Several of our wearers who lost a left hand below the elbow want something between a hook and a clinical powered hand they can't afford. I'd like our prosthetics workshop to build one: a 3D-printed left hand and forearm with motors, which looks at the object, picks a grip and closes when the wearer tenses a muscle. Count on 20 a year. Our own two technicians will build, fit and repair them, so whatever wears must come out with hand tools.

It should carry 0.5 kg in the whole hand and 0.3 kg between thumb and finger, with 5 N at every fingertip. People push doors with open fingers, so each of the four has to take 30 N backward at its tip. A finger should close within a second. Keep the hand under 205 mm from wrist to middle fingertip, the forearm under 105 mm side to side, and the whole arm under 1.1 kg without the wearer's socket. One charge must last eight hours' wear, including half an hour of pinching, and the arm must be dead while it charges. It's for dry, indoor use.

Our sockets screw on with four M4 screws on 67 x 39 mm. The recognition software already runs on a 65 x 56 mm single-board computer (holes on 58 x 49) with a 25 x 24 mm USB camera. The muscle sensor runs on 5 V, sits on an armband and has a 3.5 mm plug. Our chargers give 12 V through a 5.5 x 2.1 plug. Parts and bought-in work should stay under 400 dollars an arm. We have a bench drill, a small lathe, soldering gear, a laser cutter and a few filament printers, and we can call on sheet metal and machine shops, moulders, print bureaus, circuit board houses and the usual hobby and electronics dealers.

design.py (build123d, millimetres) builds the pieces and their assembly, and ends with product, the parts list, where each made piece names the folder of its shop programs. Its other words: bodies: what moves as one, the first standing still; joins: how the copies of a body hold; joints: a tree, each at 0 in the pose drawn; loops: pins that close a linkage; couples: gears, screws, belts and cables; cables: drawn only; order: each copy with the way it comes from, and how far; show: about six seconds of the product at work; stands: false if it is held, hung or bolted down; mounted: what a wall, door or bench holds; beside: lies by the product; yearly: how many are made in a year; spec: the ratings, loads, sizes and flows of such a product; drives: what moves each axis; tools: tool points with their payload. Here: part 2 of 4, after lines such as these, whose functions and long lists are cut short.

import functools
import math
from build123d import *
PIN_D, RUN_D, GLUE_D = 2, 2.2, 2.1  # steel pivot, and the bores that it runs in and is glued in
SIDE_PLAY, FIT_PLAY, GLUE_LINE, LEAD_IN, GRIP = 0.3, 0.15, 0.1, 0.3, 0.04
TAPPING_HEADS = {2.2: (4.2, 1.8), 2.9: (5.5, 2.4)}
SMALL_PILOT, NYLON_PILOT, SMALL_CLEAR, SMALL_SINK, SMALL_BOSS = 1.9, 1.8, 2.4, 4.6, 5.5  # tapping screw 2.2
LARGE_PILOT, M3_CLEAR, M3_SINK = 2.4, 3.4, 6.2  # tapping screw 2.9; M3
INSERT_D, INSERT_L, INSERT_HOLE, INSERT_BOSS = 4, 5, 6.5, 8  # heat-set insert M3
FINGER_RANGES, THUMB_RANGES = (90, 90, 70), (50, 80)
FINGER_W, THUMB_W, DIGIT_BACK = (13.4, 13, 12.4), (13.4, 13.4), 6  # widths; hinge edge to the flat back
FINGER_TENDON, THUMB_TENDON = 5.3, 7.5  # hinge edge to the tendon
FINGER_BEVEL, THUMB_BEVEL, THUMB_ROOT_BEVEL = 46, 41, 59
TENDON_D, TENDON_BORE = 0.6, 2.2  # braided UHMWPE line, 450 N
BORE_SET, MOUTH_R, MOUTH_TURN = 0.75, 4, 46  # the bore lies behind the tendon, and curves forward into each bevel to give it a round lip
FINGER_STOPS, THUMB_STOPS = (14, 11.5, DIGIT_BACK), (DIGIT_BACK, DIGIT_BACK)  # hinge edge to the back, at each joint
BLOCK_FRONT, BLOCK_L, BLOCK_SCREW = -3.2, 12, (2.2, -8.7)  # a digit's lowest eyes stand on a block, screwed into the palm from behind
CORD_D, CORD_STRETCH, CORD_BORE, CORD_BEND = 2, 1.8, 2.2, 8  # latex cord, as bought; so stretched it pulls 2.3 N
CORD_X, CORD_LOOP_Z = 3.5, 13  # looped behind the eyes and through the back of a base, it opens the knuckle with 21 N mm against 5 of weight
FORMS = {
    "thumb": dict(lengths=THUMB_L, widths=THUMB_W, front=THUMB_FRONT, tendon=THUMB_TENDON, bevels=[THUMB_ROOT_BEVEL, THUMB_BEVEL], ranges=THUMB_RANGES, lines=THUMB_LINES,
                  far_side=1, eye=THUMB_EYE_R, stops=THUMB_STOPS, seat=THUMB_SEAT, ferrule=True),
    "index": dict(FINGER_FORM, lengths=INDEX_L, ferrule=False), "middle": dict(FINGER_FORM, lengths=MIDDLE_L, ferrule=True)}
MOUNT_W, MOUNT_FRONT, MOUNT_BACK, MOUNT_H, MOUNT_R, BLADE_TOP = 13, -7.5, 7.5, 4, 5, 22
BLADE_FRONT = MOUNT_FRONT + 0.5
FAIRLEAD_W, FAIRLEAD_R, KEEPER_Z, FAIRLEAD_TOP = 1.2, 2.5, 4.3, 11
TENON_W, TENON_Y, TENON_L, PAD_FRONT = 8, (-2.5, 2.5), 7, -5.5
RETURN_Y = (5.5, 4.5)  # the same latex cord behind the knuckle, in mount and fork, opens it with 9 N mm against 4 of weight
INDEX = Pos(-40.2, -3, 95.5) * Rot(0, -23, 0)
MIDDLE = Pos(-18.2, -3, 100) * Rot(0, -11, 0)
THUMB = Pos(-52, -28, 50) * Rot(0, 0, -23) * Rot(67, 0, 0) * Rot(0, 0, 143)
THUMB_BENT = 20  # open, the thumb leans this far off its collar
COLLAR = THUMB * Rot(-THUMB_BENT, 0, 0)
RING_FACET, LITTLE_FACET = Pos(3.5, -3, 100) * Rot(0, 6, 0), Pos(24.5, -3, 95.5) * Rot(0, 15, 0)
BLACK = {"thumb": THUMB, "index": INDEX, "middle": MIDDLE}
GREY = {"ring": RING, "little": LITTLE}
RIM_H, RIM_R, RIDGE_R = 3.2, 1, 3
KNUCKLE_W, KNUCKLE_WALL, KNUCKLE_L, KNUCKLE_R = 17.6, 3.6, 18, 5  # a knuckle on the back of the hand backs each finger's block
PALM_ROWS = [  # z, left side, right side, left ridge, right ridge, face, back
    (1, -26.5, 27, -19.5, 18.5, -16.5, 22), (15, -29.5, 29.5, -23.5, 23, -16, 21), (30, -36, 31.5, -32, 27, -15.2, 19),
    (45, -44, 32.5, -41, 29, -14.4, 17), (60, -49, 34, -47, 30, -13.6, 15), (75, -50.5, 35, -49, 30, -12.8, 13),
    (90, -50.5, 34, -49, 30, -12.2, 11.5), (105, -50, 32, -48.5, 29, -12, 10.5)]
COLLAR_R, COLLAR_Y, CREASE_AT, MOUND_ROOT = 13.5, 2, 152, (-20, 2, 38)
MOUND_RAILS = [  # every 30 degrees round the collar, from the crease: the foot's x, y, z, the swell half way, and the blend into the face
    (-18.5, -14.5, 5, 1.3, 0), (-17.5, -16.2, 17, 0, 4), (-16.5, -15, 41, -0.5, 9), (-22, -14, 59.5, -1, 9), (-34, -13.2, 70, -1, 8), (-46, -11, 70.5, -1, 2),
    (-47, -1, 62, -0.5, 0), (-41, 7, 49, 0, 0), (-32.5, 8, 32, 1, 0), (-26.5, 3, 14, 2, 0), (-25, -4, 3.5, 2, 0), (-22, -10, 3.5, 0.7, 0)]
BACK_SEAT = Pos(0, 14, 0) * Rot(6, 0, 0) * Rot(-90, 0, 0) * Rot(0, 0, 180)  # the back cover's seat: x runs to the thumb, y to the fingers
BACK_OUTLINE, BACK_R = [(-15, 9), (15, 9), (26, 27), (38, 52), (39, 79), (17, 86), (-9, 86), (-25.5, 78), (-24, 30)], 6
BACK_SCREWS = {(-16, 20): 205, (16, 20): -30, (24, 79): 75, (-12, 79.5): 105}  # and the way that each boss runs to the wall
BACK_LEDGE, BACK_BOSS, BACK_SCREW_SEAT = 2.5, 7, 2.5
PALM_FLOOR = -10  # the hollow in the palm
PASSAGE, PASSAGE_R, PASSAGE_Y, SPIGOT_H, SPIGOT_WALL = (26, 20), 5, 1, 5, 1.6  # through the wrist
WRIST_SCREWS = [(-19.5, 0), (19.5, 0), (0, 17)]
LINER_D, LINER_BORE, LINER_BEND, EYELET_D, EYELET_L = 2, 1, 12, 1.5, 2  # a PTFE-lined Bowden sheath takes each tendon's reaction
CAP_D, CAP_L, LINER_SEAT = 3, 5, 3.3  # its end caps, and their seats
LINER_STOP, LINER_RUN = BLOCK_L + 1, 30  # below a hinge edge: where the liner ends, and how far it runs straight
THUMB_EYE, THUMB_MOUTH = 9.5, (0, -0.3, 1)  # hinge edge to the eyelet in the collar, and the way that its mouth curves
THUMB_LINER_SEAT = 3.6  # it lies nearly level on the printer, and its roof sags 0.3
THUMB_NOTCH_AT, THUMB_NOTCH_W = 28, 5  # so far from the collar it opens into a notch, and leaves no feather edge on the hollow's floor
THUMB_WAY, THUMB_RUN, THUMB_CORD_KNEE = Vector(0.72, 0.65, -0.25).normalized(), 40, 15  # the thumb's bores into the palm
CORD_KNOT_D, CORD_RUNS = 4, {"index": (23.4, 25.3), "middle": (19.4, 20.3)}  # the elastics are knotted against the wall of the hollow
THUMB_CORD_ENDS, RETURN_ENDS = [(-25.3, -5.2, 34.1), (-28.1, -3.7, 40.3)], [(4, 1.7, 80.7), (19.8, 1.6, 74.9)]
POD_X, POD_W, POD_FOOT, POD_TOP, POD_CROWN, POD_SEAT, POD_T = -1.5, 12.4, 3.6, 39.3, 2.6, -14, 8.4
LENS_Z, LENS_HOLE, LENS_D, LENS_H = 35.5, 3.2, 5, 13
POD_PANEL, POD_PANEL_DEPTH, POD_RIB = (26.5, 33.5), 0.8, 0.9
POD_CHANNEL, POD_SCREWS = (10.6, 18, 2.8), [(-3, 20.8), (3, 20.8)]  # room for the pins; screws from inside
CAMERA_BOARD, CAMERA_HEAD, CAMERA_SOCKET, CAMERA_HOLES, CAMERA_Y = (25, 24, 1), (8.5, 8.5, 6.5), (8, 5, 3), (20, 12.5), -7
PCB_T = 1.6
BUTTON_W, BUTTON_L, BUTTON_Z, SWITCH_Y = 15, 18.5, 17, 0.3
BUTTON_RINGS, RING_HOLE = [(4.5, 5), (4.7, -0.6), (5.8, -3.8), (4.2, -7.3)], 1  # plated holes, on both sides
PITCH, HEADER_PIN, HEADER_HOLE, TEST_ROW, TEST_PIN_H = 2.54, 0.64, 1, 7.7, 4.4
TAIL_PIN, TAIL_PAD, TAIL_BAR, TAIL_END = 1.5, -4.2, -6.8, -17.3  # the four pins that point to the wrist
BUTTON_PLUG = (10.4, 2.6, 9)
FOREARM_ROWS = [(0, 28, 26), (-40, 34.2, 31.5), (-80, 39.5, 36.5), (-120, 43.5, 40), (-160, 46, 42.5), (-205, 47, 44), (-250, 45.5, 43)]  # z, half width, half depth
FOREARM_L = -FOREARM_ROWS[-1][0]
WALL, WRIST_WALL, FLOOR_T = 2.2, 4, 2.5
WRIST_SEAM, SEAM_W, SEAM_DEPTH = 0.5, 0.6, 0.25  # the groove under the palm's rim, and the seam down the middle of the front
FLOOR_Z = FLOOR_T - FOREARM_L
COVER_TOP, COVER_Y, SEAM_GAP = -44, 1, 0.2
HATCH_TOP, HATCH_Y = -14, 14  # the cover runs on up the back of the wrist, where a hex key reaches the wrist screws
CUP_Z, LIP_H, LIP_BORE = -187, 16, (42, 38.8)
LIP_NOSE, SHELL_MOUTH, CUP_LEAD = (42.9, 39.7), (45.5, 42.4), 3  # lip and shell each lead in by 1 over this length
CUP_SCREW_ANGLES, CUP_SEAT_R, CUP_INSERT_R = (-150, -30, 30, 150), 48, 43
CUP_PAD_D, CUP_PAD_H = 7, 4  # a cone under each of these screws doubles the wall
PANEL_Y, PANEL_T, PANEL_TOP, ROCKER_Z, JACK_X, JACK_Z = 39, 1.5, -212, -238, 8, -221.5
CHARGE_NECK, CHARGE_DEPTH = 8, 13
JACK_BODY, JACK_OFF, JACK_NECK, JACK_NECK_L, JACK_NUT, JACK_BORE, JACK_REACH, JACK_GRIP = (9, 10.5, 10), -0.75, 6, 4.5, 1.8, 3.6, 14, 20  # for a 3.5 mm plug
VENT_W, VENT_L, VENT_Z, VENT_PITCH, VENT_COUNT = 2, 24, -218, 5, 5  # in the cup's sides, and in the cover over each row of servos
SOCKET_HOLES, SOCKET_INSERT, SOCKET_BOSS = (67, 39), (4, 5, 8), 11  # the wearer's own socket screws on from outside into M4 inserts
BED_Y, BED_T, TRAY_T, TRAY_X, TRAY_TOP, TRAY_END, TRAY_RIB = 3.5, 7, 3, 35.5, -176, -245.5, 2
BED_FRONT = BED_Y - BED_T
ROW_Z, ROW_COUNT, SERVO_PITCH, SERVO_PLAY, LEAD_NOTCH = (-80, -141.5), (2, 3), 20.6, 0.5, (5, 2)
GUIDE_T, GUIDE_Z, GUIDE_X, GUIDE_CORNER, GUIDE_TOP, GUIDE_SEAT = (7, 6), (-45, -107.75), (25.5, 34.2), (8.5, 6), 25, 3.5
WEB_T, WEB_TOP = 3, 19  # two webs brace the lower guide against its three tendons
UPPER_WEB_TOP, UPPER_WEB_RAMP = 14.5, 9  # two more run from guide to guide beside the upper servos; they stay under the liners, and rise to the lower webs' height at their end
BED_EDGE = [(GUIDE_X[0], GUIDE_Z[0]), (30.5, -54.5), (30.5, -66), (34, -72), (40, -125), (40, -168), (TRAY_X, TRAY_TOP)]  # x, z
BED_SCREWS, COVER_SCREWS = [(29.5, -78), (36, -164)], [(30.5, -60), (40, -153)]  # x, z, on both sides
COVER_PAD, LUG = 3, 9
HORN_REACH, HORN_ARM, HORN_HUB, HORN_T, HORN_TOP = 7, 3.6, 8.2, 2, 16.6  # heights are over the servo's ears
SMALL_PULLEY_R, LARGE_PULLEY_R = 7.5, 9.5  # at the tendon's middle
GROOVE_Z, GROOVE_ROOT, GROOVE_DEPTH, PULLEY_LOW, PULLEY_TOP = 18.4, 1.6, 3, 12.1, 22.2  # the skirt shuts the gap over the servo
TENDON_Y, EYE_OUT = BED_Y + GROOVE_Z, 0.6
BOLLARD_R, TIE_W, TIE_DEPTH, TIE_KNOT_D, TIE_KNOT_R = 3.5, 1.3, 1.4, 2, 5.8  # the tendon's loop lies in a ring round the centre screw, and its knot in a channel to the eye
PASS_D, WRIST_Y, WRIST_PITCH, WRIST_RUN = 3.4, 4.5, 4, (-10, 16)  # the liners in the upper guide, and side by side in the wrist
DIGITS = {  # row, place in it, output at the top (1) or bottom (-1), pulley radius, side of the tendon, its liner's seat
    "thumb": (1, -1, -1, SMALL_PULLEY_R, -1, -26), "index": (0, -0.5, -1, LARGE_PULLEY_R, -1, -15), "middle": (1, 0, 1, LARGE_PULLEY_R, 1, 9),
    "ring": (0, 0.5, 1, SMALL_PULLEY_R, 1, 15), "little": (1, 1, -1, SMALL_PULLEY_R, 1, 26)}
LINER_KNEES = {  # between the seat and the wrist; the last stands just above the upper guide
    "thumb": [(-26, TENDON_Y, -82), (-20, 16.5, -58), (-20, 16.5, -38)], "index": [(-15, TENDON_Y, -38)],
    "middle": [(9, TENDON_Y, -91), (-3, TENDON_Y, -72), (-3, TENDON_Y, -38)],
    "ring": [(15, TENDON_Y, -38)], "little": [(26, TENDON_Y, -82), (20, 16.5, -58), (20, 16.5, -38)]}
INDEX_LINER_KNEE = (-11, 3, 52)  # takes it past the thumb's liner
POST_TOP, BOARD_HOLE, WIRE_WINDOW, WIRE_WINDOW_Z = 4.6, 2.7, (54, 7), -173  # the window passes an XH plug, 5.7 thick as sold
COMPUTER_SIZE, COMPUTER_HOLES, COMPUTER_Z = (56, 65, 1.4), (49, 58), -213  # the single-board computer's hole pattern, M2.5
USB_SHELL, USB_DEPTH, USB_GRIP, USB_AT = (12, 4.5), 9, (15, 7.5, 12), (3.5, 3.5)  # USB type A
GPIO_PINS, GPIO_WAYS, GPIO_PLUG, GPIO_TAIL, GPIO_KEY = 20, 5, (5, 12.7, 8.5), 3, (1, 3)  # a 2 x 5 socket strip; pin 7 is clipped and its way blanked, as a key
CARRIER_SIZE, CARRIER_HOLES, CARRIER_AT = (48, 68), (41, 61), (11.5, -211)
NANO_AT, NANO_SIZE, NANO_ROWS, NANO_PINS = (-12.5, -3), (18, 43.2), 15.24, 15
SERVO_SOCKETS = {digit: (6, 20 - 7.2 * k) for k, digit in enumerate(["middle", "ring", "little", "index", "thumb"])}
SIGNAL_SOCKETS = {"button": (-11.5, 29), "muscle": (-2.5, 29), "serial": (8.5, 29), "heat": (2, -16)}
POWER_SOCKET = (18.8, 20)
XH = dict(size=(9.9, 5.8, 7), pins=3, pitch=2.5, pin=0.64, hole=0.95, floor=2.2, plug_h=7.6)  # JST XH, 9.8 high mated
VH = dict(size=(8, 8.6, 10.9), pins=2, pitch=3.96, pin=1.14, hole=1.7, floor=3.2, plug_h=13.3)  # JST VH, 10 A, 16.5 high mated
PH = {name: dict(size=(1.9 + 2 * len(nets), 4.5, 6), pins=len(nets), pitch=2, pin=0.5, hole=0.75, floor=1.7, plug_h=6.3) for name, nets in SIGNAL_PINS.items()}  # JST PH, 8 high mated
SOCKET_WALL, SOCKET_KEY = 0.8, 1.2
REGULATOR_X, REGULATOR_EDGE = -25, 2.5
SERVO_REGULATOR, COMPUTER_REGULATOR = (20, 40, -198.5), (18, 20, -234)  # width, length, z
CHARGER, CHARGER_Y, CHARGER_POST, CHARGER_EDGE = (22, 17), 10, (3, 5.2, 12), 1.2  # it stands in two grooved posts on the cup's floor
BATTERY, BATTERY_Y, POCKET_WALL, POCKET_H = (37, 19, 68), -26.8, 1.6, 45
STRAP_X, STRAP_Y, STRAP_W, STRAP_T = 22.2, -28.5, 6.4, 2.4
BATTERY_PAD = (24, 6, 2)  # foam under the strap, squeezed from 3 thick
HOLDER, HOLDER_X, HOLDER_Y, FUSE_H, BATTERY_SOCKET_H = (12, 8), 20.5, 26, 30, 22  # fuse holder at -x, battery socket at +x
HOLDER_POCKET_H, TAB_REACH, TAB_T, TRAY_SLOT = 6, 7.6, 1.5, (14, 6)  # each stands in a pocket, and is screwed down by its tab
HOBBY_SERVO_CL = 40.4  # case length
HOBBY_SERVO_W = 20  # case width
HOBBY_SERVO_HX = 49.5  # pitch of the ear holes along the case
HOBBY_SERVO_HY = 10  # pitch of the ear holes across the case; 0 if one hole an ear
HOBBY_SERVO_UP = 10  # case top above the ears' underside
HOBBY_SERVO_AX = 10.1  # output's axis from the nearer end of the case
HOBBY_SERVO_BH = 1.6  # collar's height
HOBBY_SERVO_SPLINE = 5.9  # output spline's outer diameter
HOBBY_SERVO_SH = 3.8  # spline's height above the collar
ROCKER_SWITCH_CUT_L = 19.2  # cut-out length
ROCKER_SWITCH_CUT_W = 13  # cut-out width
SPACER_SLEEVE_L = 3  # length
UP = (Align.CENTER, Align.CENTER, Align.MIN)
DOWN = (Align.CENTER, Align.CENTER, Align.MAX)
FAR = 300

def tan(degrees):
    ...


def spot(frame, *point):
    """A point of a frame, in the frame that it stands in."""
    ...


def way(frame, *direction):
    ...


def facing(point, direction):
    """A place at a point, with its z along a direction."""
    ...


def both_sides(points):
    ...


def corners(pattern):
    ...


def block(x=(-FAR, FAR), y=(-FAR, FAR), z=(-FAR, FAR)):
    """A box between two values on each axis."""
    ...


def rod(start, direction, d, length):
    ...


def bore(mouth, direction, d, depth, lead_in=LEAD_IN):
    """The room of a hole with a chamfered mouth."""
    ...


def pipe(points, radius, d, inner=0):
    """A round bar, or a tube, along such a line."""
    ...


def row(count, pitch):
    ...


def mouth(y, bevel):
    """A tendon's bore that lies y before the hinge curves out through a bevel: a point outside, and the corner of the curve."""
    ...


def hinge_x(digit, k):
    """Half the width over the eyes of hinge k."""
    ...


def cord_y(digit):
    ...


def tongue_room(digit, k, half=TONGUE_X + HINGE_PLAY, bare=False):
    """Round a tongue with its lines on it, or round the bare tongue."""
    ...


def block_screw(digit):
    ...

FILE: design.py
# ---------------------------------------------------------------- Palm
def palm_section(z, left, right, left_ridge, right_ridge, face, back):
    """A flat face, a ridge at each side of it, flanks that swell out to y = 0, and a round back."""
    middle, edges, ends = (left + right) / 2, [], []
    for side, x, ridge in ((1, right, right_ridge), (-1, left, left_ridge)):
        corner, flank, widest = Vector(ridge, face, z), Vector(x, 0.45 * face, z), Vector(x, 0, z)
        start, end = corner - Vector(side * RIDGE_R, 0, 0), corner + (flank - corner).normalized() * RIDGE_R
        edges += [Edge.make_bezier(start, corner, end), Edge.make_bezier(end, flank, widest),
                  Edge.make_bezier(widest, (x, 0.7 * back, z), (middle + 0.6 * (x - middle), back, z), (middle, back, z))]
        ends.append(start)
    return Wire([Edge.make_line(*ends[::-1]), *edges])


@functools.cache
def palm_body():
    return Solid.make_loft([palm_section(*row) for row in PALM_ROWS])


def thumb_mound():
    """A cone from the collar to a foot that lies just under the palm's skin, with a crease down the side toward the wrist."""
    rails = []
    for k, (x, y, z, swell, blend) in enumerate(MOUND_RAILS):
        turn = COLLAR * Pos(0, COLLAR_Y) * Rot(0, 0, CREASE_AT + k * 360 / len(MOUND_RAILS))
        collar, foot = spot(turn, COLLAR_R, 0, 0), Vector(x, y, z)
        waist = (collar + foot) / 2 + way(turn, 1, 0, 0) * 2 * swell
        skirt = foot + (Vector(x - collar.X, 0, z - collar.Z).normalized() + (0, 0.18, 0)) * blend
        rails.append(Edge.make_bezier(collar, waist, foot, foot, skirt) if blend else Edge.make_bezier(collar, waist, foot))
    rings = [[rail @ t for rail in rails] for t in (0, 0.25, 0.5, 0.7, 0.85, 1)]
    rings = [Wire([Edge.make_spline(ring + ring[:1], parameters=list(range(len(ring) + 1)))]) for ring in rings]
    skin, root = Shell.make_loft(rings), Shell.make_loft([rings[-1], Vertex(*MOUND_ROOT)], ruled=True)
    mound = Solid(Shell([Face(rings[0]), *skin.faces(), *root.faces()])).fix()
    fall = THUMB_BENT + THUMB_RANGES[0] - THUMB_ROOT_BEVEL + 1
    return mound - COLLAR * Rot(fall, 0, 0) * block((-30, 30), (-30, 0), (0, 20))


def wrist_rim():
    with BuildPart() as rim:
        with BuildSketch():
            Ellipse(*FOREARM_ROWS[0][1:], rotation=180)
        extrude(amount=RIM_H)
        fillet(rim.edges().group_by(Axis.Z)[-1], RIM_R)
        chamfer(rim.edges().group_by(Axis.Z)[0], WRIST_SEAM)
    return rim.part


def knuckle():
    with BuildPart() as hump:
        add(block((-KNUCKLE_W / 2, KNUCKLE_W / 2), (DIGIT_BACK / 2, FINGER_STOPS[0] + KNUCKLE_WALL), (-KNUCKLE_L, KNUCKLE_R)))
        fillet((hump.edges() - hump.faces().sort_by(Axis.Y)[0].edges()) - hump.faces().sort_by(Axis.Z)[-1].edges(), KNUCKLE_R)
    return hump.part


@functools.cache
def palm_skin():
    with BuildPart() as skin:
        add(palm_body())
        add(thumb_mound())
        add(wrist_rim())
        add([frame * knuckle() for frame in (INDEX, MIDDLE)])
        for facet in (INDEX, MIDDLE, RING_FACET, LITTLE_FACET):  # a seat and a bevel under each finger
            with BuildSketch(Plane(facet * Location(Plane.YZ))):
                Polygon((-15, -15 * tan(FINGER_BEVEL)), (0, 0), (30, 0), (30, 40), (-15, 40), align=None)
            extrude(amount=45, both=True, mode=Mode.SUBTRACT)
    return skin.part


def back_prism(inset, low, high):
    """The back cover's outline, drawn in by an inset, between two heights over its seat."""
    with BuildPart() as prism:
        with BuildSketch(Plane(BACK_SEAT).offset(low)) as outline:
            Polygon(*BACK_OUTLINE, align=None)
            fillet(outline.vertices(), BACK_R)
            if inset:
                offset(amount=-inset)
        extrude(amount=high - low)
    return prism.part


def passage(low, high, grow=0):
    with BuildPart() as room:
        with BuildSketch(Plane.XY.offset(low)):
            with Locations((0, PASSAGE_Y)):
                RectangleRounded(PASSAGE[0] + 2 * grow, PASSAGE[1] + 2 * grow, PASSAGE_R + grow)
        extrude(amount=high - low)
    return room.part


def plug_slot():
    """The way of the button's plug through the palm's rim and the wrist."""
    return BUTTON_PLUG_AT * Solid.make_box(*[size + 2 * SIDE_PLAY for size in BUTTON_PLUG], Plane([-size / 2 - SIDE_PLAY for size in BUTTON_PLUG]))


def tendon_mouth(digit):
    """Where a tendon crosses its hinge's level: z points out of the palm, along its bore."""
    if digit == "thumb":
        return facing(spot(COLLAR, 0, -THUMB_EYE, 0), -THUMB_WAY)
    return {"index": INDEX, "middle": MIDDLE, "ring": RING_FACET, "little": LITTLE_FACET}[digit] * Pos(0, -FINGER_TENDON)


def palm_mouth(digit):
    """From the eyelet over a liner's seat, round a curve, and out of the palm."""
    place = tendon_mouth(digit)
    if digit == "thumb":
        corner = spot(place, 0, 0, -MOUTH_R / 2)
        curve = [corner, corner + way(THUMB, *THUMB_MOUTH) * 2 * MOUTH_R]
    else:
        curve = [spot(place, 0, y + FINGER_TENDON, -z) for _, y, z in mouth(FINGER_TENDON, FINGER_BEVEL)[::-1]]
    return [spot(place, 0, 0, EYELET_L - LINER_STOP), *curve]


def mouth_to_mount(digit):
    """A grey finger's mouth also curves back, toward the keeper in its mount."""
    corner = spot(tendon_mouth(digit), 0, 0, (BORE_SET - FINGER_TENDON) * tan(FINGER_BEVEL))
    keeper = spot(GREY[digit], 0, BLADE_FRONT + FAIRLEAD_R, KEEPER_Z)
    return [palm_mouth(digit)[0], corner, corner + (keeper - corner).normalized() * 2 * MOUTH_R]


def cord_way(digit, side):
    """From the knot in the palm's hollow to the hinge edge."""
    x, y, frame = side * CORD_X, cord_y(digit), BLACK[digit]
    if digit == "thumb":
        return [Vector(THUMB_CORD_ENDS[side > 0]), spot(frame, x, y, -THUMB_CORD_KNEE), spot(frame, x, y, 0)]
    return [spot(frame, x, y, -CORD_RUNS[digit][side > 0]), spot(frame, x, y, 0)]


def return_way(frame, end):
    return [Vector(end), spot(frame, 0, RETURN_Y[0], -TENON_L * 3 / 4), spot(frame, 0, RETURN_Y[0], MOUNT_H)]


POD = Pos(POD_X, POD_SEAT, 0) * Rot(90, 0, 0)
CAMERA = Pos(POD_X, CAMERA_Y, LENS_Z) * Rot(90, 0, 0)
BUTTON = POD * Pos(0, BUTTON_Z, POD_T)
BUTTON_PLUG_AT = Pos(POD_X, POD_SEAT - POD_T + PITCH / 2, RIM_H - BUTTON_PLUG[2] / 2)


def pod_outline(grow, height):
    half, shoulder = POD_W / 2 + grow, POD_TOP - POD_CROWN + grow
    with BuildPart() as body:
        with BuildSketch() as outline:
            with BuildLine():
                Polyline((-half, shoulder), (-half, POD_FOOT - grow), (half, POD_FOOT - grow), (half, shoulder))
                ThreePointArc((half, shoulder), (0, POD_TOP + grow), (-half, shoulder))
            make_face()
            fillet(outline.vertices().group_by(Axis.Y)[-1], POD_CROWN)
        extrude(amount=height)
    return body.part


def make_palm():
    deep = PALM_ROWS[0][-1] - PALM_FLOOR
    with BuildPart() as hollow:
        add(back_prism(BACK_LEDGE, -deep, 0))
        with BuildSketch(Plane(BACK_SEAT)):
            with Locations(*[Pos(*at) * Rot(0, 0, turn) * Pos(BACK_BOSS / 2, 0) for at, turn in BACK_SCREWS.items()]):
                SlotCenterToCenter(BACK_BOSS, BACK_BOSS)
        extrude(amount=-deep, mode=Mode.SUBTRACT)
        add(block(y=(-FAR, PALM_FLOOR)), mode=Mode.SUBTRACT)
        add([CAMERA * rod((*at, 0), (0, 0, 1), SMALL_BOSS, CAMERA_HEAD[2]) for at in corners(CAMERA_HOLES)], mode=Mode.SUBTRACT)
    with BuildPart() as palm:
        add(palm_skin())
        for frame in GREY.values():  # a level pad and a pocket under each knuckle mount
            half = MOUNT_W / 2
            add(palm_body() & frame * block((-half, half), (PAD_FRONT, MOUNT_BACK), (-TENON_L - 1, 0)))
            add(frame * block((-half - SIDE_PLAY, half + SIDE_PLAY), (2 * MOUNT_FRONT, 2 * MOUNT_BACK), (-GLUE_LINE, BLADE_TOP)), mode=Mode.SUBTRACT)
            half = TENON_W / 2 + FIT_PLAY
            add(frame * block((-half, half), (TENON_Y[0] - FIT_PLAY, TENON_Y[1] + FIT_PLAY), (-TENON_L - SIDE_PLAY, 1)), mode=Mode.SUBTRACT)
        add([back_prism(0, 0, deep), hollow.part], mode=Mode.SUBTRACT)
        add([BACK_SEAT * bore((*at, 0), (0, 0, -1), SMALL_PILOT, 8.5) for at in BACK_SCREWS], mode=Mode.SUBTRACT)
        add([passage(0, WRIST_RUN[1], FIT_PLAY) - BACK_SEAT * block(z=(-1, FAR)), plug_slot()], mode=Mode.SUBTRACT)
        add([rod((*at, 0), (0, 0, 1), INSERT_D, INSERT_HOLE) for at in WRIST_SCREWS], mode=Mode.SUBTRACT)
        # seat of the camera housing, window for the camera's head, and their screws
        add(POD * pod_outline(FIT_PLAY, POD_T), mode=Mode.SUBTRACT)
        half = CAMERA_HEAD[0] / 2 + FIT_PLAY
        add(CAMERA * block((-half, half), (-half, half), (0, CAMERA_HEAD[2] + FIT_PLAY)), mode=Mode.SUBTRACT)
        add(CAMERA * rod((0, 0, 0), (0, 0, 1), LENS_D + 2 * SIDE_PLAY, LENS_H), mode=Mode.SUBTRACT)
        add([CAMERA * rod((*at, 0), (0, 0, 1), SMALL_PILOT, 6.2) for at in corners(CAMERA_HOLES)], mode=Mode.SUBTRACT)
        add([POD * rod((*at, 0), (0, 0, -1), SMALL_CLEAR, POD_T) for at in POD_SCREWS], mode=Mode.SUBTRACT)
        # seats of the black digits' blocks, and ways of elastics and tendons
        for digit, frame in BLACK.items():
            half = hinge_x(digit, 0) + FIT_PLAY
            add([frame * block((-half, half), (BLOCK_FRONT - FIT_PLAY, FORMS[digit]["stops"][0] + FIT_PLAY), (-BLOCK_L - GLUE_LINE, half)), frame * tongue_room(digit, 0)], mode=Mode.SUBTRACT)
            add([frame * block_screw(digit) * rod((0, 0, start), (0, 0, 1), d, LINER_RUN) for d, start in ((SMALL_SINK, 0), (SMALL_CLEAR, -DIGIT_BACK))], mode=Mode.SUBTRACT)
            add([pipe(cord_way(digit, side), CORD_BEND, CORD_BORE) for side in (-1, 1)], mode=Mode.SUBTRACT)
        for frame, end in zip(GREY.values(), RETURN_ENDS):
            add(pipe(return_way(frame, end), CORD_BEND, CORD_BORE), mode=Mode.SUBTRACT)
        for digit in DIGITS:
            run, seat = (THUMB_RUN, THUMB_LINER_SEAT) if digit == "thumb" else (LINER_RUN, LINER_SEAT)
            add(pipe(palm_mouth(digit), MOUTH_R, TENDON_BORE), mode=Mode.SUBTRACT)
            add(tendon_mouth(digit) * rod((0, 0, -LINER_STOP), (0, 0, 1), EYELET_D, EYELET_L), mode=Mode.SUBTRACT)
            add(tendon_mouth(digit) * rod((0, 0, -LINER_STOP), (0, 0, -1), seat, run - LINER_STOP), mode=Mode.SUBTRACT)
        add([pipe(mouth_to_mount(digit), MOUTH_R, TENDON_BORE) for digit in GREY], mode=Mode.SUBTRACT)  # a round lip behind each grey tendon
        with BuildSketch(Plane(spot(tendon_mouth("thumb"), 0, 0, -THUMB_NOTCH_AT), x_dir=Vector(0, 1, 0).cross(THUMB_WAY), z_dir=THUMB_WAY)):
            Rectangle(THUMB_NOTCH_W, THUMB_NOTCH_W, align=(Align.CENTER, Align.MIN))
        extrude(amount=THUMB_NOTCH_W, mode=Mode.SUBTRACT)
    return palm.part


def make_back_cover():
    """Cut from the palm's own skin; its flat seat is z = 0."""
    high = PALM_ROWS[0][-1]
    with BuildPart() as cover:
        add(BACK_SEAT.inverse() * (back_prism(SEAM_GAP, 0, high) & palm_body()))
        with Locations(*[(*at, BACK_SCREW_SEAT) for at in BACK_SCREWS]):
            Cylinder(SMALL_SINK / 2, high, align=UP, mode=Mode.SUBTRACT)
            Hole(SMALL_CLEAR / 2)
    return cover.part


def make_camera_housing():
    width, top, depth = POD_CHANNEL
    with BuildPart() as housing:
        add(pod_outline(0, POD_T))
        add(block((-width / 2, width / 2), (0, top), (POD_T - depth, POD_T)), mode=Mode.SUBTRACT)
        with BuildSketch(Plane.XY.offset(POD_T)):
            with Locations((0, sum(POD_PANEL) / 2)):
                Rectangle(POD_W - 2 * POD_RIB, POD_PANEL[1] - POD_PANEL[0])
                Rectangle(POD_RIB, POD_TOP, mode=Mode.SUBTRACT)
        extrude(amount=-POD_PANEL_DEPTH, mode=Mode.SUBTRACT)
        add(rod((0, LENS_Z, 0), (0, 0, 1), LENS_HOLE, POD_T), mode=Mode.SUBTRACT)
        barrel, r = LENS_H + POD_SEAT - CAMERA_Y, LENS_D / 2 + FIT_PLAY
        add(bore((0, LENS_Z, 0), (0, 0, 1), 2 * r, barrel), mode=Mode.SUBTRACT)
        with Locations((0, LENS_Z, barrel)):
            Cone(r, LENS_HOLE / 2, r - LENS_HOLE / 2, align=UP, mode=Mode.SUBTRACT)
        add([bore((*at, 0), (0, 0, 1), SMALL_PILOT, 6.6) for at in POD_SCREWS], mode=Mode.SUBTRACT)
    return housing.part


def make_button_board():
    with BuildPart() as board:
        with BuildSketch():
            Rectangle(BUTTON_W, BUTTON_L)
            with Locations(*both_sides(BUTTON_RINGS)):
                Circle(RING_HOLE / 2, mode=Mode.SUBTRACT)
            with Locations(*[(x, TEST_ROW) for x in row(3, PITCH)]):
                Circle(HEADER_HOLE / 2, mode=Mode.SUBTRACT)
        extrude(amount=PCB_T)
    return board.part


# ---------------------------------------------------------------- Forearm
@functools.cache
def forearm(inset=0):
    with BuildPart() as body:
        for z, half_width, half_depth in FOREARM_ROWS:
            with BuildSketch(Plane.XY.offset(z)):
                Ellipse(half_width - inset, half_depth - inset, rotation=180)
        loft()
    return body.part


def side_prism(outline, y0, y1):
    """An outline in x and z, drawn out along y, on both sides of the arm."""
    return [Solid.extrude(Face(Wire.make_polygon([(side * x, y0, z) for x, z in outline])), (0, y1 - y0, 0)) for side in (-1, 1)]


def radial(angle, r):
    """A place of a cup screw, with z pointing outward."""
    return Rot(0, 0, angle) * Pos(r, 0, CUP_Z + LIP_H / 2) * Rot(0, 90, 0)


def on_lug(x, z, out=0):
    """A place of a cover screw, with z pointing outward."""
    side = math.copysign(1, x)
    return facing((x + side * out, BED_Y + LUG / 2, z), (side, 0, 0))


def cup_pads():
    return [radial(angle, CUP_SEAT_R - CUP_PAD_H) * Solid.make_cone(CUP_PAD_D / 2 + CUP_PAD_H, CUP_PAD_D / 2, CUP_PAD_H) for angle in CUP_SCREW_ANGLES]


def cup_screw_holes():
    return [radial(angle, CUP_SEAT_R) * bore((0, 0, 0), (0, 0, -1), M3_CLEAR, 2 * CUP_PAD_H) for angle in CUP_SCREW_ANGLES]


def cover_room(gap=0):
    """What the cover takes of the forearm."""
    outline = [(COVER_Y + gap, -FAR), (COVER_Y + gap, COVER_TOP - gap), (HATCH_Y + gap, COVER_TOP - gap), (HATCH_Y + gap, HATCH_TOP - gap), (FAR, HATCH_TOP - gap), (FAR, -FAR)]
    return Solid.extrude(Face(Wire.make_polygon([(-FAR, *p) for p in outline])), (2 * FAR, 0, 0))


def taper(size, z, length):
    """An elliptic cone through a size at z, which narrows toward the wrist as the cup's lead-in does."""
    with BuildPart() as cone:
        for step in (-length, length):
            with BuildSketch(Plane.XY.offset(z + step)):
                Ellipse(*[half - step / CUP_LEAD for half in size], rotation=180)
        loft(ruled=True)
    return cone.part


def make_forearm_shell():
    """Whole at the wrist, open at the back below it. The bed's bosses slope toward the wrist, which it is printed on."""
    half, reach = INSERT_BOSS / 2, 30
    with BuildPart() as shell:
        add([forearm() & block(z=(CUP_Z, FAR)), *cup_pads()])
        with BuildPart(mode=Mode.SUBTRACT):
            add(forearm(WALL) & block(z=(-FAR, -WRIST_WALL)))
            for x, z in BED_SCREWS:
                gusset = [(x - half, z - half), (x + reach, z - half), (x + reach, z + reach + 2 * half), (x - half, z + half)]
                add(side_prism(gusset, -FOREARM_L, BED_FRONT), mode=Mode.SUBTRACT)
        add([cover_room(), taper(SHELL_MOUTH, CUP_Z, 2 * CUP_LEAD)], mode=Mode.SUBTRACT)
        add(block((-SEAM_W / 2, SEAM_W / 2), (-FAR, 0), (CUP_Z + 2 * CUP_LEAD, 0)) - forearm(SEAM_DEPTH), mode=Mode.SUBTRACT)
        add([passage(-WRIST_WALL, 0, FIT_PLAY), plug_slot()], mode=Mode.SUBTRACT)
        add([bore((*at, -WRIST_WALL), (0, 0, 1), M3_CLEAR, WRIST_WALL) for at in WRIST_SCREWS], mode=Mode.SUBTRACT)
        add([rod((x, BED_FRONT, z), (0, -1, 0), INSERT_D, INSERT_HOLE) for x, z in both_sides(BED_SCREWS)], mode=Mode.SUBTRACT)
        add(cup_screw_holes(), mode=Mode.SUBTRACT)
    return shell.part

def make_forearm_cover():
    half, reach = LUG / 2, 12
    with BuildPart() as cover:
        add([forearm() & block(z=(CUP_Z, FAR)), *cup_pads()])
        add(cover_room(SEAM_GAP), mode=Mode.INTERSECT)
        with BuildPart(mode=Mode.SUBTRACT):
            add(forearm(WALL))
            for x, z in COVER_SCREWS:  # pads that lie against the bed's lugs
                pad = [(x, z - half), (x + reach, z - half - reach), (x + reach, z + half), (x, z + half)]
                add(side_prism(pad, BED_Y + SIDE_PLAY, FOREARM_L), mode=Mode.SUBTRACT)
        for x, z in both_sides(COVER_SCREWS):
            add(on_lug(x, z) * rod((0, 0, 0), (0, 0, 1), M3_CLEAR, reach), mode=Mode.SUBTRACT)
            add(on_lug(x, z, COVER_PAD) * rod((0, 0, 0), (0, 0, 1), M3_SINK, reach), mode=Mode.SUBTRACT)
        add(cup_screw_holes(), mode=Mode.SUBTRACT)
        with BuildSketch(Plane.XZ):
            with Locations(*[(x, z) for x in row(VENT_COUNT, VENT_PITCH) for z in ROW_Z]):
                SlotOverall(VENT_L, VENT_W, rotation=90)
        extrude(amount=-FOREARM_L, mode=Mode.SUBTRACT)
    return cover.part


def make_wrist_spigot():
    """Centres and clocks the palm on the forearm, and gives the liners a chamfered edge."""
    with BuildPart() as spigot:
        add(passage(-WRIST_WALL, SPIGOT_H))
        chamfer(spigot.edges().group_by(Axis.Z)[-1], 0.5)
        add(passage(-WRIST_WALL - SPIGOT_WALL, -WRIST_WALL, SPIGOT_WALL))
        add(passage(-WRIST_WALL - SPIGOT_WALL, SPIGOT_H, -SPIGOT_WALL), mode=Mode.SUBTRACT)
        chamfer(spigot.faces().sort_by(Axis.Z)[0].inner_wires()[0].edges(), 0.8)
    return spigot.part


def on_panel(x, z, y=PANEL_Y):
    """A place that faces the back: its x runs to the thumb and its y to the wrist."""
    return Location(Plane((x, y, z), x_dir=(-1, 0, 0), z_dir=(0, 1, 0)))


def behind_panel(y, top):
    """What lies behind the cup's flat, which runs out at 45 degrees."""
    outline = [(y, -FAR), (y, top), (y + LIP_H, top + LIP_H), (y + LIP_H, -FAR)]
    return Solid.extrude(Face(Wire.make_polygon([(-FAR, *p) for p in outline])), (2 * FAR, 0, 0))


BATTERY_TOP = FLOOR_Z + BATTERY[2]
STRAP_Z = BATTERY_TOP + BATTERY_PAD[2]
FUSE_AT, BATTERY_SOCKET_AT = HOLDERS = [Pos(side * HOLDER_X, HOLDER_Y, FLOOR_Z) for side in (-1, 1)]


def make_elbow_cup():
    lip_top, throat, flare = CUP_Z + LIP_H, CUP_Z - WALL, 20
    boss_r, half = CUP_INSERT_R - INSERT_HOLE - POCKET_WALL, INSERT_BOSS / 2
    with BuildPart() as hollow:
        for z, grow in ((FLOOR_Z, flare), (throat - flare, flare), (throat, 0), (lip_top, 0)):
            with BuildSketch(Plane.XY.offset(z)):
                Ellipse(LIP_BORE[0] + grow, LIP_BORE[1] + grow, rotation=180)
        loft(ruled=True)
        add(forearm(WALL), mode=Mode.INTERSECT)
        add(behind_panel(PANEL_Y - PANEL_T, PANEL_TOP + 1), mode=Mode.SUBTRACT)
        low = CUP_Z + LIP_H / 2 - half
        gusset = [(boss_r, lip_top), (boss_r, low), (boss_r + flare, low - flare), (boss_r + flare, lip_top)]
        add([Rot(0, 0, angle) * side_prism(gusset, -half, half)[1] for angle in CUP_SCREW_ANGLES], mode=Mode.SUBTRACT)
    with BuildPart() as cup:
        add(forearm() & block(z=(-FAR, CUP_Z)))
        add(forearm(WALL + FIT_PLAY) & block(z=(CUP_Z, lip_top)) & taper(LIP_NOSE, lip_top, 2 * LIP_H))
        add([behind_panel(PANEL_Y, PANEL_TOP), hollow.part], mode=Mode.SUBTRACT)
        with BuildSketch(Plane.XY.offset(FLOOR_Z)):  # battery pocket
            with Locations((0, BATTERY_Y)):
                SlotOverall(*[size + 2 * (SIDE_PLAY + POCKET_WALL) for size in BATTERY[:2]])
        extrude(amount=POCKET_H)
        with Locations((-STRAP_X, STRAP_Y, FLOOR_Z), (STRAP_X, STRAP_Y, FLOOR_Z)):
            Cylinder(STRAP_W / 2, STRAP_Z - FLOOR_Z, align=UP)
        with BuildSketch(Plane.XY.offset(FLOOR_Z)):
            with Locations((0, BATTERY_Y)):
                SlotOverall(*[size + 2 * SIDE_PLAY for size in BATTERY[:2]])
        extrude(amount=STRAP_Z - FLOOR_Z, mode=Mode.SUBTRACT)
        add([bore((side * STRAP_X, STRAP_Y, STRAP_Z), (0, 0, -1), LARGE_PILOT, 9) for side in (-1, 1)], mode=Mode.SUBTRACT)
        with BuildSketch(Plane.XY.offset(FLOOR_Z)):  # a pocket and a screw post each for the fuse holder and the battery's socket
            with Locations(*both_sides([(HOLDER_X, HOLDER_Y)])):
                Rectangle(*[size + 2 * (SIDE_PLAY + POCKET_WALL) for size in HOLDER])
                with Locations((0, -TAB_REACH)):
                    Circle(SMALL_BOSS / 2)
                Rectangle(*[size + 2 * SIDE_PLAY for size in HOLDER], mode=Mode.SUBTRACT)
        extrude(amount=HOLDER_POCKET_H)
        add([place * bore((0, -TAB_REACH, HOLDER_POCKET_H), (0, 0, -1), SMALL_PILOT, HOLDER_POCKET_H) for place in HOLDERS], mode=Mode.SUBTRACT)
        with BuildSketch(Plane.XY.offset(FLOOR_Z)):  # two ribs steady the end of the tray
            with Locations(*[(CARRIER_AT[0], BED_FRONT + TRAY_T / 2 + y) for y in row(2, TRAY_T + 2 * SIDE_PLAY + POCKET_WALL)]):
                Rectangle(TRAY_SLOT[0], POCKET_WALL)
        ribs = extrude(amount=TRAY_SLOT[1])
        chamfer(ribs.edges().filter_by(Axis.X).group_by(Axis.Z)[-1], 0.5)
        with Locations(*[(x, CHARGER_Y + PCB_T / 2, FLOOR_Z) for x in row(2, CHARGER[0] - 2 * CHARGER_EDGE + CHARGER_POST[0])]):
            Box(*CHARGER_POST, align=UP)
        with Locations((0, CHARGER_Y + PCB_T / 2, FLOOR_Z)):
            Box(CHARGER[0] + 2 * FIT_PLAY, PCB_T + 2 * FIT_PLAY, CHARGER[1], align=UP, mode=Mode.SUBTRACT)
        with BuildSketch(Plane.YZ):
            with Locations(*[(y, VENT_Z) for y in row(VENT_COUNT, VENT_PITCH)]):
                SlotOverall(VENT_L, VENT_W, rotation=90)
        extrude(amount=FOREARM_L, both=True, mode=Mode.SUBTRACT)
        with BuildSketch(Plane(on_panel(0, 0))):
            with Locations((0, ROCKER_Z)):
                Rectangle(ROCKER_SWITCH_CUT_L, ROCKER_SWITCH_CUT_W)
            with Locations((-JACK_X, JACK_Z)):
                Circle(JACK_NECK / 2 + 0.1)
            with Locations((JACK_X, JACK_Z)):
                Circle(CHARGE_NECK / 2 + 0.1)
        extrude(amount=-PANEL_T, mode=Mode.SUBTRACT)
        _, insert_d, insert_l = SOCKET_INSERT
        add([rod((*at, -FOREARM_L), (0, 0, 1), SOCKET_BOSS, insert_l + 3) for at in corners(SOCKET_HOLES)])
        add([rod((*at, -FOREARM_L), (0, 0, 1), insert_d, insert_l + 1.5) for at in corners(SOCKET_HOLES)], mode=Mode.SUBTRACT)
        for angle in CUP_SCREW_ANGLES:
            add(radial(angle, CUP_INSERT_R) * rod((0, 0, WALL), (0, 0, -1), INSERT_D, INSERT_HOLE + WALL), mode=Mode.SUBTRACT)
    return cup.part


def make_battery_strap():
    with BuildPart() as strap:
        with BuildSketch():
            SlotCenterToCenter(2 * STRAP_X, STRAP_W)
            with Locations((-STRAP_X, 0), (STRAP_X, 0)):
                Circle(M3_CLEAR / 2, mode=Mode.SUBTRACT)
        extrude(amount=STRAP_T)
    return strap.part


# ---------------------------------------------------------------- Drive
def servo(digit):
    """A servo's place: its output's axis, on the bed."""
    in_row, place, end = DIGITS[digit][:3]
    return Location(Plane((place * SERVO_PITCH, BED_Y, ROW_Z[in_row] + end * (HOBBY_SERVO_CL / 2 - HOBBY_SERVO_AX)), x_dir=(0, 0, end), z_dir=(0, 1, 0)))


def pulley_at(digit):
    """Open, the tendon's eye points to the elbow."""
    return Location(Plane(servo(digit).position, x_dir=(0, 0, -1), z_dir=(0, 1, 0)))


def regulator_holes(regulator):
    width, length, _ = regulator
    return [(side * (width / 2 - REGULATOR_EDGE), side * (length / 2 - REGULATOR_EDGE)) for side in (-1, 1)]


EAR_HOLES = [(x + HOBBY_SERVO_AX - HOBBY_SERVO_CL / 2, y) for x, y in corners((HOBBY_SERVO_HX, HOBBY_SERVO_HY))]
CARRIER = on_panel(*CARRIER_AT, POST_TOP)
REGULATORS = {regulator: on_panel(REGULATOR_X, regulator[2], POST_TOP) for regulator in (SERVO_REGULATOR, COMPUTER_REGULATOR)}
BOARD_POSTS = [CARRIER * Pos(*at) for at in corners(CARRIER_HOLES)] + [place * Pos(*at) for regulator, place in REGULATORS.items() for at in regulator_holes(regulator)]
COMPUTER = Pos(0, BED_FRONT - SPACER_SLEEVE_L, COMPUTER_Z) * Rot(90, 0, 0)


def make_servo_bed():
    """The servos' bed with its two tendon guides, running on into the tray for the boards. It is printed on its flat front."""
    edge = BED_EDGE + [(TRAY_X, TRAY_END + TRAY_T), (TRAY_X - TRAY_T, TRAY_END)]
    tray_back, post_h = BED_FRONT + TRAY_T, POST_TOP - BED_FRONT
    with BuildPart() as bed:
        with BuildSketch(Plane.XZ.offset(-BED_FRONT)):
            Polygon(*edge[::-1], *[(-x, z) for x, z in edge], align=None)
            for z, count in zip(ROW_Z, ROW_COUNT):
                with Locations((0, z)):
                    Rectangle((count - 1) * SERVO_PITCH + HOBBY_SERVO_W + SERVO_PLAY, HOBBY_SERVO_CL + SERVO_PLAY, mode=Mode.SUBTRACT)
            for digit in DIGITS:
                x, _, z = spot(servo(digit), HOBBY_SERVO_AX, 0, 0)
                with Locations((x, z)):
                    Rectangle(LEAD_NOTCH[0], 2 * LEAD_NOTCH[1], mode=Mode.SUBTRACT)
            with Locations((0, WIRE_WINDOW_Z)):
                SlotOverall(*WIRE_WINDOW, mode=Mode.SUBTRACT)
        extrude(amount=-BED_T)
        add(block((TRAY_RIB - TRAY_X, TRAY_X - TRAY_RIB), (tray_back, BED_Y), (TRAY_END, TRAY_TOP - TRAY_RIB)), mode=Mode.SUBTRACT)
        for top, half, thick, corner in zip(GUIDE_Z, GUIDE_X, GUIDE_T, GUIDE_CORNER):
            with BuildSketch(Plane.XY.offset(top)) as guide:
                with Locations((0, (BED_Y + GUIDE_TOP) / 2)):
                    Rectangle(2 * half, GUIDE_TOP - BED_Y)
                chamfer(guide.vertices().group_by(Axis.Y)[-1], corner)
            extrude(amount=-thick)
        web_x, web_end = GUIDE_X[1], COVER_SCREWS[1][1] + LUG / 2
        add(side_prism([(web_x - WEB_T, GUIDE_Z[1]), (web_x - WEB_T, web_end), (web_x, web_end), (web_x, GUIDE_Z[1])], BED_Y, WEB_TOP))
        web_x, web_start = (SERVO_PITCH + HOBBY_SERVO_W + SERVO_PLAY) / 2, GUIDE_Z[0] - GUIDE_T[0]
        with BuildSketch(*[Plane.YZ.offset(x) for x in (web_x, -GUIDE_X[0])]):
            Polygon((BED_Y, web_start), (BED_Y, GUIDE_Z[1]), (WEB_TOP, GUIDE_Z[1]), (UPPER_WEB_TOP, GUIDE_Z[1] + UPPER_WEB_RAMP), (UPPER_WEB_TOP, web_start), align=None)
        extrude(amount=GUIDE_X[0] - web_x)
        for digit, (in_row, *_, x) in DIGITS.items():
            add(bore((x, TENDON_Y, GUIDE_Z[in_row]), (0, 0, -1), LINER_SEAT, GUIDE_SEAT), mode=Mode.SUBTRACT)
            add(bore((x, TENDON_Y, GUIDE_Z[in_row] - GUIDE_T[in_row]), (0, 0, 1), EYELET_D, GUIDE_T[in_row], 0.5), mode=Mode.SUBTRACT)
            if in_row:
                add(bore((*LINER_KNEES[digit][-1][:2], GUIDE_Z[0] - GUIDE_T[0]), (0, 0, 1), PASS_D, GUIDE_T[0]), mode=Mode.SUBTRACT)
            add([servo(digit) * bore((*at, 0), (0, 0, -1), LARGE_PILOT, BED_T) for at in EAR_HOLES], mode=Mode.SUBTRACT)
        for x, z in COVER_SCREWS:
            add(side_prism([(x - INSERT_BOSS, z - LUG / 2), (x, z - LUG / 2), (x, z + LUG / 2), (x - INSERT_BOSS, z + LUG / 2)], BED_Y, BED_Y + LUG))
        add([on_lug(x, z) * rod((0, 0, 0), (0, 0, -1), INSERT_D, INSERT_HOLE) for x, z in both_sides(COVER_SCREWS)], mode=Mode.SUBTRACT)
        add([bore((x, BED_Y, z), (0, -1, 0), M3_CLEAR, BED_T) for x, z in both_sides(BED_SCREWS)], mode=Mode.SUBTRACT)
        add([post * rod((0, 0, 0), (0, 0, -1), SMALL_BOSS, post_h - 1) for post in BOARD_POSTS])
        add([COMPUTER * rod((*at, -SPACER_SLEEVE_L), (0, 0, -1), SMALL_BOSS, SMALL_BOSS) for at in corners(COMPUTER_HOLES)])
        add([post * bore((0, 0, 0), (0, 0, -1), SMALL_PILOT, post_h - 1.5) for post in BOARD_POSTS], mode=Mode.SUBTRACT)
        add([COMPUTER * bore((*at, -SPACER_SLEEVE_L), (0, 0, -1), SMALL_PILOT, SMALL_BOSS) for at in corners(COMPUTER_HOLES)], mode=Mode.SUBTRACT)
    return bed.part


def horn_cross(grow):
    with BuildSketch() as cross:
        Circle(HORN_HUB / 2 + grow)
        for turn in (0, 90):
            SlotOverall(2 * (HORN_REACH + grow), HORN_ARM + 2 * grow, rotation=turn)
    return Pos(0, 0, HORN_TOP) * cross.sketch


def pulley(radius):
    """Keyed to the horn's cross. After a full turn in the groove the tendon comes up through an eye and is tied in a fixed loop round the bollard, which the washer covers.
    The horn's 25 teeth and four arms set the pulley, and so the tendon's length, in steps of 3.6 degrees: 0.6 mm at most."""
    root, groove_low, groove_top = radius - TENDON_D / 2, GROOVE_Z - GROOVE_ROOT / 2, GROOVE_Z + GROOVE_ROOT / 2
    rim = root + GROOVE_DEPTH
    with BuildPart() as wheel:
        with BuildSketch(Plane.XZ):
            Polygon((M3_CLEAR / 2, PULLEY_LOW), (rim, PULLEY_LOW), (rim, groove_low - GROOVE_DEPTH), (root, groove_low), (root, groove_top), (rim, groove_top),
                    (rim, PULLEY_TOP), (M3_CLEAR / 2, PULLEY_TOP), align=None)
        revolve(axis=Axis.Z)
        extrude(horn_cross(FIT_PLAY), amount=PULLEY_LOW - HORN_TOP, mode=Mode.SUBTRACT)
        with BuildSketch(Plane.XY.offset(PULLEY_TOP)):
            Circle(BOLLARD_R + TIE_W)
            Rectangle(rim, TIE_KNOT_D + 2 * FIT_PLAY, align=(Align.MIN, Align.CENTER))
            Circle(BOLLARD_R, mode=Mode.SUBTRACT)
        extrude(amount=-TIE_DEPTH, mode=Mode.SUBTRACT)
        add(bore((radius + EYE_OUT, 0, PULLEY_TOP - TIE_DEPTH), (0, 0, -1), EYELET_D, PULLEY_TOP - TIE_DEPTH - groove_top), mode=Mode.SUBTRACT)
    return wheel.part


def make_small_pulley():
    return pulley(SMALL_PULLEY_R)


def make_large_pulley():
    return pulley(LARGE_PULLEY_R)


def liner_way(digit):
    """From its seat in a guide, through the wrist, to its seat under the digit."""
    in_row, x = DIGITS[digit][0], DIGITS[digit][5]
    wrist_x = row(len(DIGITS), WRIST_PITCH)[list(DIGITS).index(digit)]
    mouth, run = tendon_mouth(digit), THUMB_RUN if digit == "thumb" else LINER_RUN
    return [(x, TENDON_Y, GUIDE_Z[in_row] - GUIDE_SEAT), *LINER_KNEES[digit], *[(wrist_x, WRIST_Y, z) for z in WRIST_RUN],
            *([INDEX_LINER_KNEE] if digit == "index" else []), spot(mouth, 0, 0, -run), spot(mouth, 0, 0, -LINER_STOP)]


def make_liner(digit):
    points = [Vector(point) for point in liner_way(digit)]
    with BuildPart() as liner:
        add(pipe(points, LINER_BEND, LINER_D, LINER_BORE))
        for end, toward_middle in (points[:2], points[:-3:-1]):
            with BuildSketch(Plane(end, z_dir=toward_middle - end)):
                Circle(CAP_D / 2)
                Circle((LINER_D + LINER_BORE) / 4, mode=Mode.SUBTRACT)
            extrude(amount=CAP_L)
    return liner.part


# ---------------------------------------------------------------- Carrier board
SOCKETS = {**{digit: (at, XH) for digit, at in SERVO_SOCKETS.items()}, **{name: (at, PH[name]) for name, at in SIGNAL_SOCKETS.items()}, "power": (POWER_SOCKET, VH)}
NANO_HOLES = [(x, y) for x in row(2, NANO_ROWS) for y in row(NANO_PINS, PITCH)]


def make_carrier_board():
    with BuildPart() as board:
        with BuildSketch():
            RectangleRounded(*CARRIER_SIZE, 2)
            with Locations(*corners(CARRIER_HOLES)):
                Circle(BOARD_HOLE / 2, mode=Mode.SUBTRACT)
            for at, kind in SOCKETS.values():
                with Locations(at):
                    with GridLocations(kind["pitch"], 0, kind["pins"], 1):
                        Circle(kind["hole"] / 2, mode=Mode.SUBTRACT)
            with Locations(NANO_AT):
                with Locations(*NANO_HOLES):
                    Circle(HEADER_HOLE / 2, mode=Mode.SUBTRACT)
        extrude(amount=PCB_T)
    return board.part


# ---------------------------------------------------------------- Bought pieces
def pan_screw(d, length, head_d, head_h, point):
    with BuildPart() as screw:
        Cylinder(head_d / 2, head_h, align=UP)
        fillet(screw.edges().filter_by(GeomType.CIRCLE).group_by(Axis.Z)[-1], head_h / 2)
        Cylinder(d / 2, length - point, align=DOWN)
        with Locations((0, 0, -length)):
            Cone(max(d / 2 - 0.52 * point, 0.2), d / 2, point, align=UP)
        with Locations((0, 0, head_h)):
            for turn in (0, 90):
                Box(0.55 * head_d, 0.12 * head_d, head_h, rotation=(0, 0, turn), mode=Mode.SUBTRACT)
    return screw.part


@functools.cache
def make_tapping_screw(d, length):
    return pan_screw(d, length, *TAPPING_HEADS[d], 0.8 * d)


def make_knuckle_screw():
    return pan_screw(PIN_D, 16, 4, 1.6, 0.25)


@functools.cache
def make_button_screw(length):
    """ISO 7380, M3."""
    with BuildPart() as screw:
        with BuildSketch(Plane.XZ):
            with BuildLine():
                Polyline((1.15, 1.65), (0, 1.65), (0, -length), (1.15, -length), (1.5, 0.35 - length), (1.5, 0), (2.85, 0), (2.85, 0.3))
                RadiusArc((2.85, 0.3), (1.15, 1.65), -3.3)
            make_face()
        revolve(axis=Axis.Z)
        with BuildSketch(Plane.XY.offset(1.65)):
            RegularPolygon(1, 6, major_radius=False)
        extrude(amount=-1.1, mode=Mode.SUBTRACT)
    return screw.part


def make_nut(d, across_flats, height, collar=0):
    with BuildPart() as nut:
        with BuildSketch():
            RegularPolygon(across_flats / 2, 6, major_radius=False)
        extrude(amount=height)
        if collar:
            Cylinder(across_flats / 2 - 0.1, height + collar, align=UP)
        Hole(d / 2)
    return nut.part


@functools.cache
def make_insert(thread_d, d, length):
    with BuildPart() as insert:
        Cylinder(d / 2, length, align=DOWN)
        Hole(thread_d / 2)
    return insert.part


def make_washer(hole, d, thick):
    with BuildPart() as washer:
        Cylinder(d / 2, thick, align=UP)
        Hole(hole / 2)
    return washer.part


def make_dowel(length):
    with BuildPart() as dowel:
        Cylinder(PIN_D / 2, length, align=UP)
        chamfer(dowel.edges().filter_by(GeomType.CIRCLE), 0.2)
    return dowel.part


def make_servo_horn():
    with BuildPart() as horn:
        extrude(horn_cross(0), amount=-HORN_T)
        spline_top = HOBBY_SERVO_UP + HOBBY_SERVO_BH + HOBBY_SERVO_SH
        add(rod((0, 0, HORN_TOP), (0, 0, -1), HORN_HUB, HORN_TOP - spline_top + HOBBY_SERVO_SH - 0.5))
        Cylinder(HOBBY_SERVO_SPLINE / 2, spline_top, align=UP, mode=Mode.SUBTRACT)
        Hole(M3_CLEAR / 2)
    return horn.part


def make_camera():
    thick = CAMERA_BOARD[2]
    with BuildPart() as camera:
        with BuildSketch():
            RectangleRounded(*CAMERA_BOARD[:2], 1.5)
            with Locations(*corners(CAMERA_HOLES)):
                Circle(SMALL_CLEAR / 2, mode=Mode.SUBTRACT)
        extrude(amount=-thick)
        Box(*CAMERA_HEAD, align=UP)
        Cylinder(LENS_D / 2, LENS_H, align=UP)
        with Locations((0, (CAMERA_SOCKET[1] - CAMERA_BOARD[1]) / 2 + 2, -thick)):
            Box(*CAMERA_SOCKET, align=DOWN)
        with Locations((0, 4, -thick)):
            Box(7, 7, 1, align=DOWN)
    return camera.part


def make_button_pins():
    """Four flat pins in a bar, soldered to pads under the board."""
    with BuildPart() as pins:
        add(block((-2 * PITCH, 2 * PITCH), (TAIL_BAR - PITCH / 2, TAIL_BAR + PITCH / 2), (-PITCH, 0)))
        for x in row(4, PITCH):
            wide = (x - TAIL_PIN / 2, x + TAIL_PIN / 2)
            add(block(wide, (TAIL_END, TAIL_BAR), (-(PITCH + HEADER_PIN) / 2, (HEADER_PIN - PITCH) / 2)))
            add(block(wide, (TAIL_BAR, TAIL_PAD + 1), (-HEADER_PIN, 0)))
    return pins.part


def make_button_plug():
    with BuildPart() as plug:
        Box(*BUTTON_PLUG)
        with Locations(*[(x, 0, BUTTON_PLUG[2] / 2) for x in row(4, PITCH)]):
            Box(TAIL_PIN - GRIP, HEADER_PIN - GRIP, BUTTON_PLUG[2] / 2, align=DOWN, mode=Mode.SUBTRACT)
    return plug.part


def make_test_header():
    with BuildPart() as header:
        Box(3 * PITCH, PITCH, PITCH, align=UP)
        with GridLocations(PITCH, 0, 3, 1):
            Box(HEADER_PIN - GRIP, HEADER_PIN - GRIP, PITCH, align=UP, mode=Mode.SUBTRACT)
    return header.part


def make_test_pin():
    with BuildPart() as pin:
        with Locations((0, 0, -PCB_T)):
            Box(HEADER_PIN, HEADER_PIN, PCB_T + TEST_PIN_H, align=UP)
    return pin.part


def make_socket(size, pins, pitch, pin, floor, **_):
    """A shrouded wire-to-board socket with a keyway in one wall."""
    with BuildPart() as socket:
        Box(*size, align=UP)
        with Locations((0, 0, floor)):
            Box(size[0] - 2 * SOCKET_WALL, size[1] - 2 * SOCKET_WALL, size[2], align=UP, mode=Mode.SUBTRACT)
            with Locations((0, size[1] / 2)):
                Box(SOCKET_KEY, size[1], size[2], align=UP, mode=Mode.SUBTRACT)
        with Locations(*[(x, 0, -PCB_T - 1) for x in row(pins, pitch)]):
            Box(pin, pin, size[2] + PCB_T, align=UP)
    return socket.part


def make_plug(size, pins, pitch, pin, floor, plug_h, **_):
    with BuildPart() as plug:
        Box(size[0] - 2 * SOCKET_WALL + GRIP, size[1] - 2 * SOCKET_WALL + GRIP, plug_h, align=UP)
        add(block((-SOCKET_KEY / 2, SOCKET_KEY / 2), (0, size[1] / 2), (0, plug_h)))
        with Locations(*[(x, 0) for x in row(pins, pitch)]):
            Box(pin, pin, size[2] - floor, align=UP, mode=Mode.SUBTRACT)
    return plug.part


def make_microcontroller():
    """Arduino Nano on its two rows of pins."""
    top = PITCH + PCB_T
    with BuildPart() as nano:
        with Locations((0, 0, PITCH)):
            Box(*NANO_SIZE, PCB_T, align=UP)
        with GridLocations(NANO_ROWS, 0, 2, 1):
            Box(PITCH, NANO_PINS * PITCH, PITCH, align=UP)
        with Locations(*[(*at, -PCB_T - 1) for at in NANO_HOLES]):
            Box(HEADER_PIN, HEADER_PIN, top + PCB_T + 2, align=UP)
        with Locations((0, -3, top)):
            Box(7, 7, 1.2, rotation=(0, 0, 45), align=UP)
        with Locations((0, 3 - NANO_SIZE[1] / 2, top)):  # USB socket, for programming
            Box(7.6, 9, 3.9, align=UP)
    return nano.part


GPIO_X = -COMPUTER_HOLES[0] / 2
GPIO_PLUG_AT = COMPUTER * Pos(GPIO_X, row(GPIO_PINS, PITCH)[GPIO_WAYS // 2], COMPUTER_SIZE[2] + PITCH)
USB_PLUG_AT = COMPUTER * Pos(USB_AT[0], COMPUTER_SIZE[1] / 2 + 1, COMPUTER_SIZE[2] + USB_AT[1]) * Rot(-90, 0, 0)


def header_pins(count):
    return [(x, y) for i, x in enumerate(row(2, PITCH)) for k, y in enumerate(row(count, PITCH)) if (i, k) != GPIO_KEY]


def make_computer():
    width, length, thick = COMPUTER_SIZE
    with BuildPart() as computer:
        with BuildSketch():
            RectangleRounded(width, length, 3)
            with Locations(*corners(COMPUTER_HOLES)):
                Circle(BOARD_HOLE / 2, mode=Mode.SUBTRACT)
        extrude(amount=thick)
        for x, y, size in ((-3, -5, (14, 14, 2)), (-14, -20, (12, 10, 1.6)), (width / 2 - 5, 0, (11, 15, 6)), (width / 2 - 2.5, -22, (6, 7.5, 2.6)),
                           (GPIO_X, 0, (2 * PITCH, GPIO_PINS * PITCH, PITCH))):  # processor, radio, video and power sockets, header
            with Locations((x, y, thick)):
                Box(*size, align=UP)
        with Locations(*[(GPIO_X + x, y, thick + PITCH) for x, y in header_pins(GPIO_PINS)]):
            Box(HEADER_PIN, HEADER_PIN, 6, align=UP)
        with Locations(COMPUTER.inverse() * USB_PLUG_AT):
            Box(USB_SHELL[0] + 2, 2 * USB_AT[1], USB_DEPTH + 4, align=DOWN)
            Box(*USB_SHELL, USB_DEPTH, align=DOWN, mode=Mode.SUBTRACT)
    return computer.part


def make_usb_plug():
    with BuildPart() as plug:
        Box(*USB_GRIP, align=UP)
        fillet(plug.edges().filter_by(Axis.Z), 1.5)
        Box(USB_SHELL[0] + GRIP, USB_SHELL[1] + GRIP, USB_DEPTH, align=DOWN)
    return plug.part


def make_header_plug():
    with BuildPart() as plug:
        Box(*GPIO_PLUG, align=UP)
        with Locations(*header_pins(GPIO_WAYS)):
            Box(HEADER_PIN, HEADER_PIN, GPIO_PLUG[2] + GPIO_TAIL, align=UP)
            Box(HEADER_PIN - GRIP, HEADER_PIN - GRIP, GPIO_PLUG[2] - 2, align=UP, mode=Mode.SUBTRACT)
    return plug.part
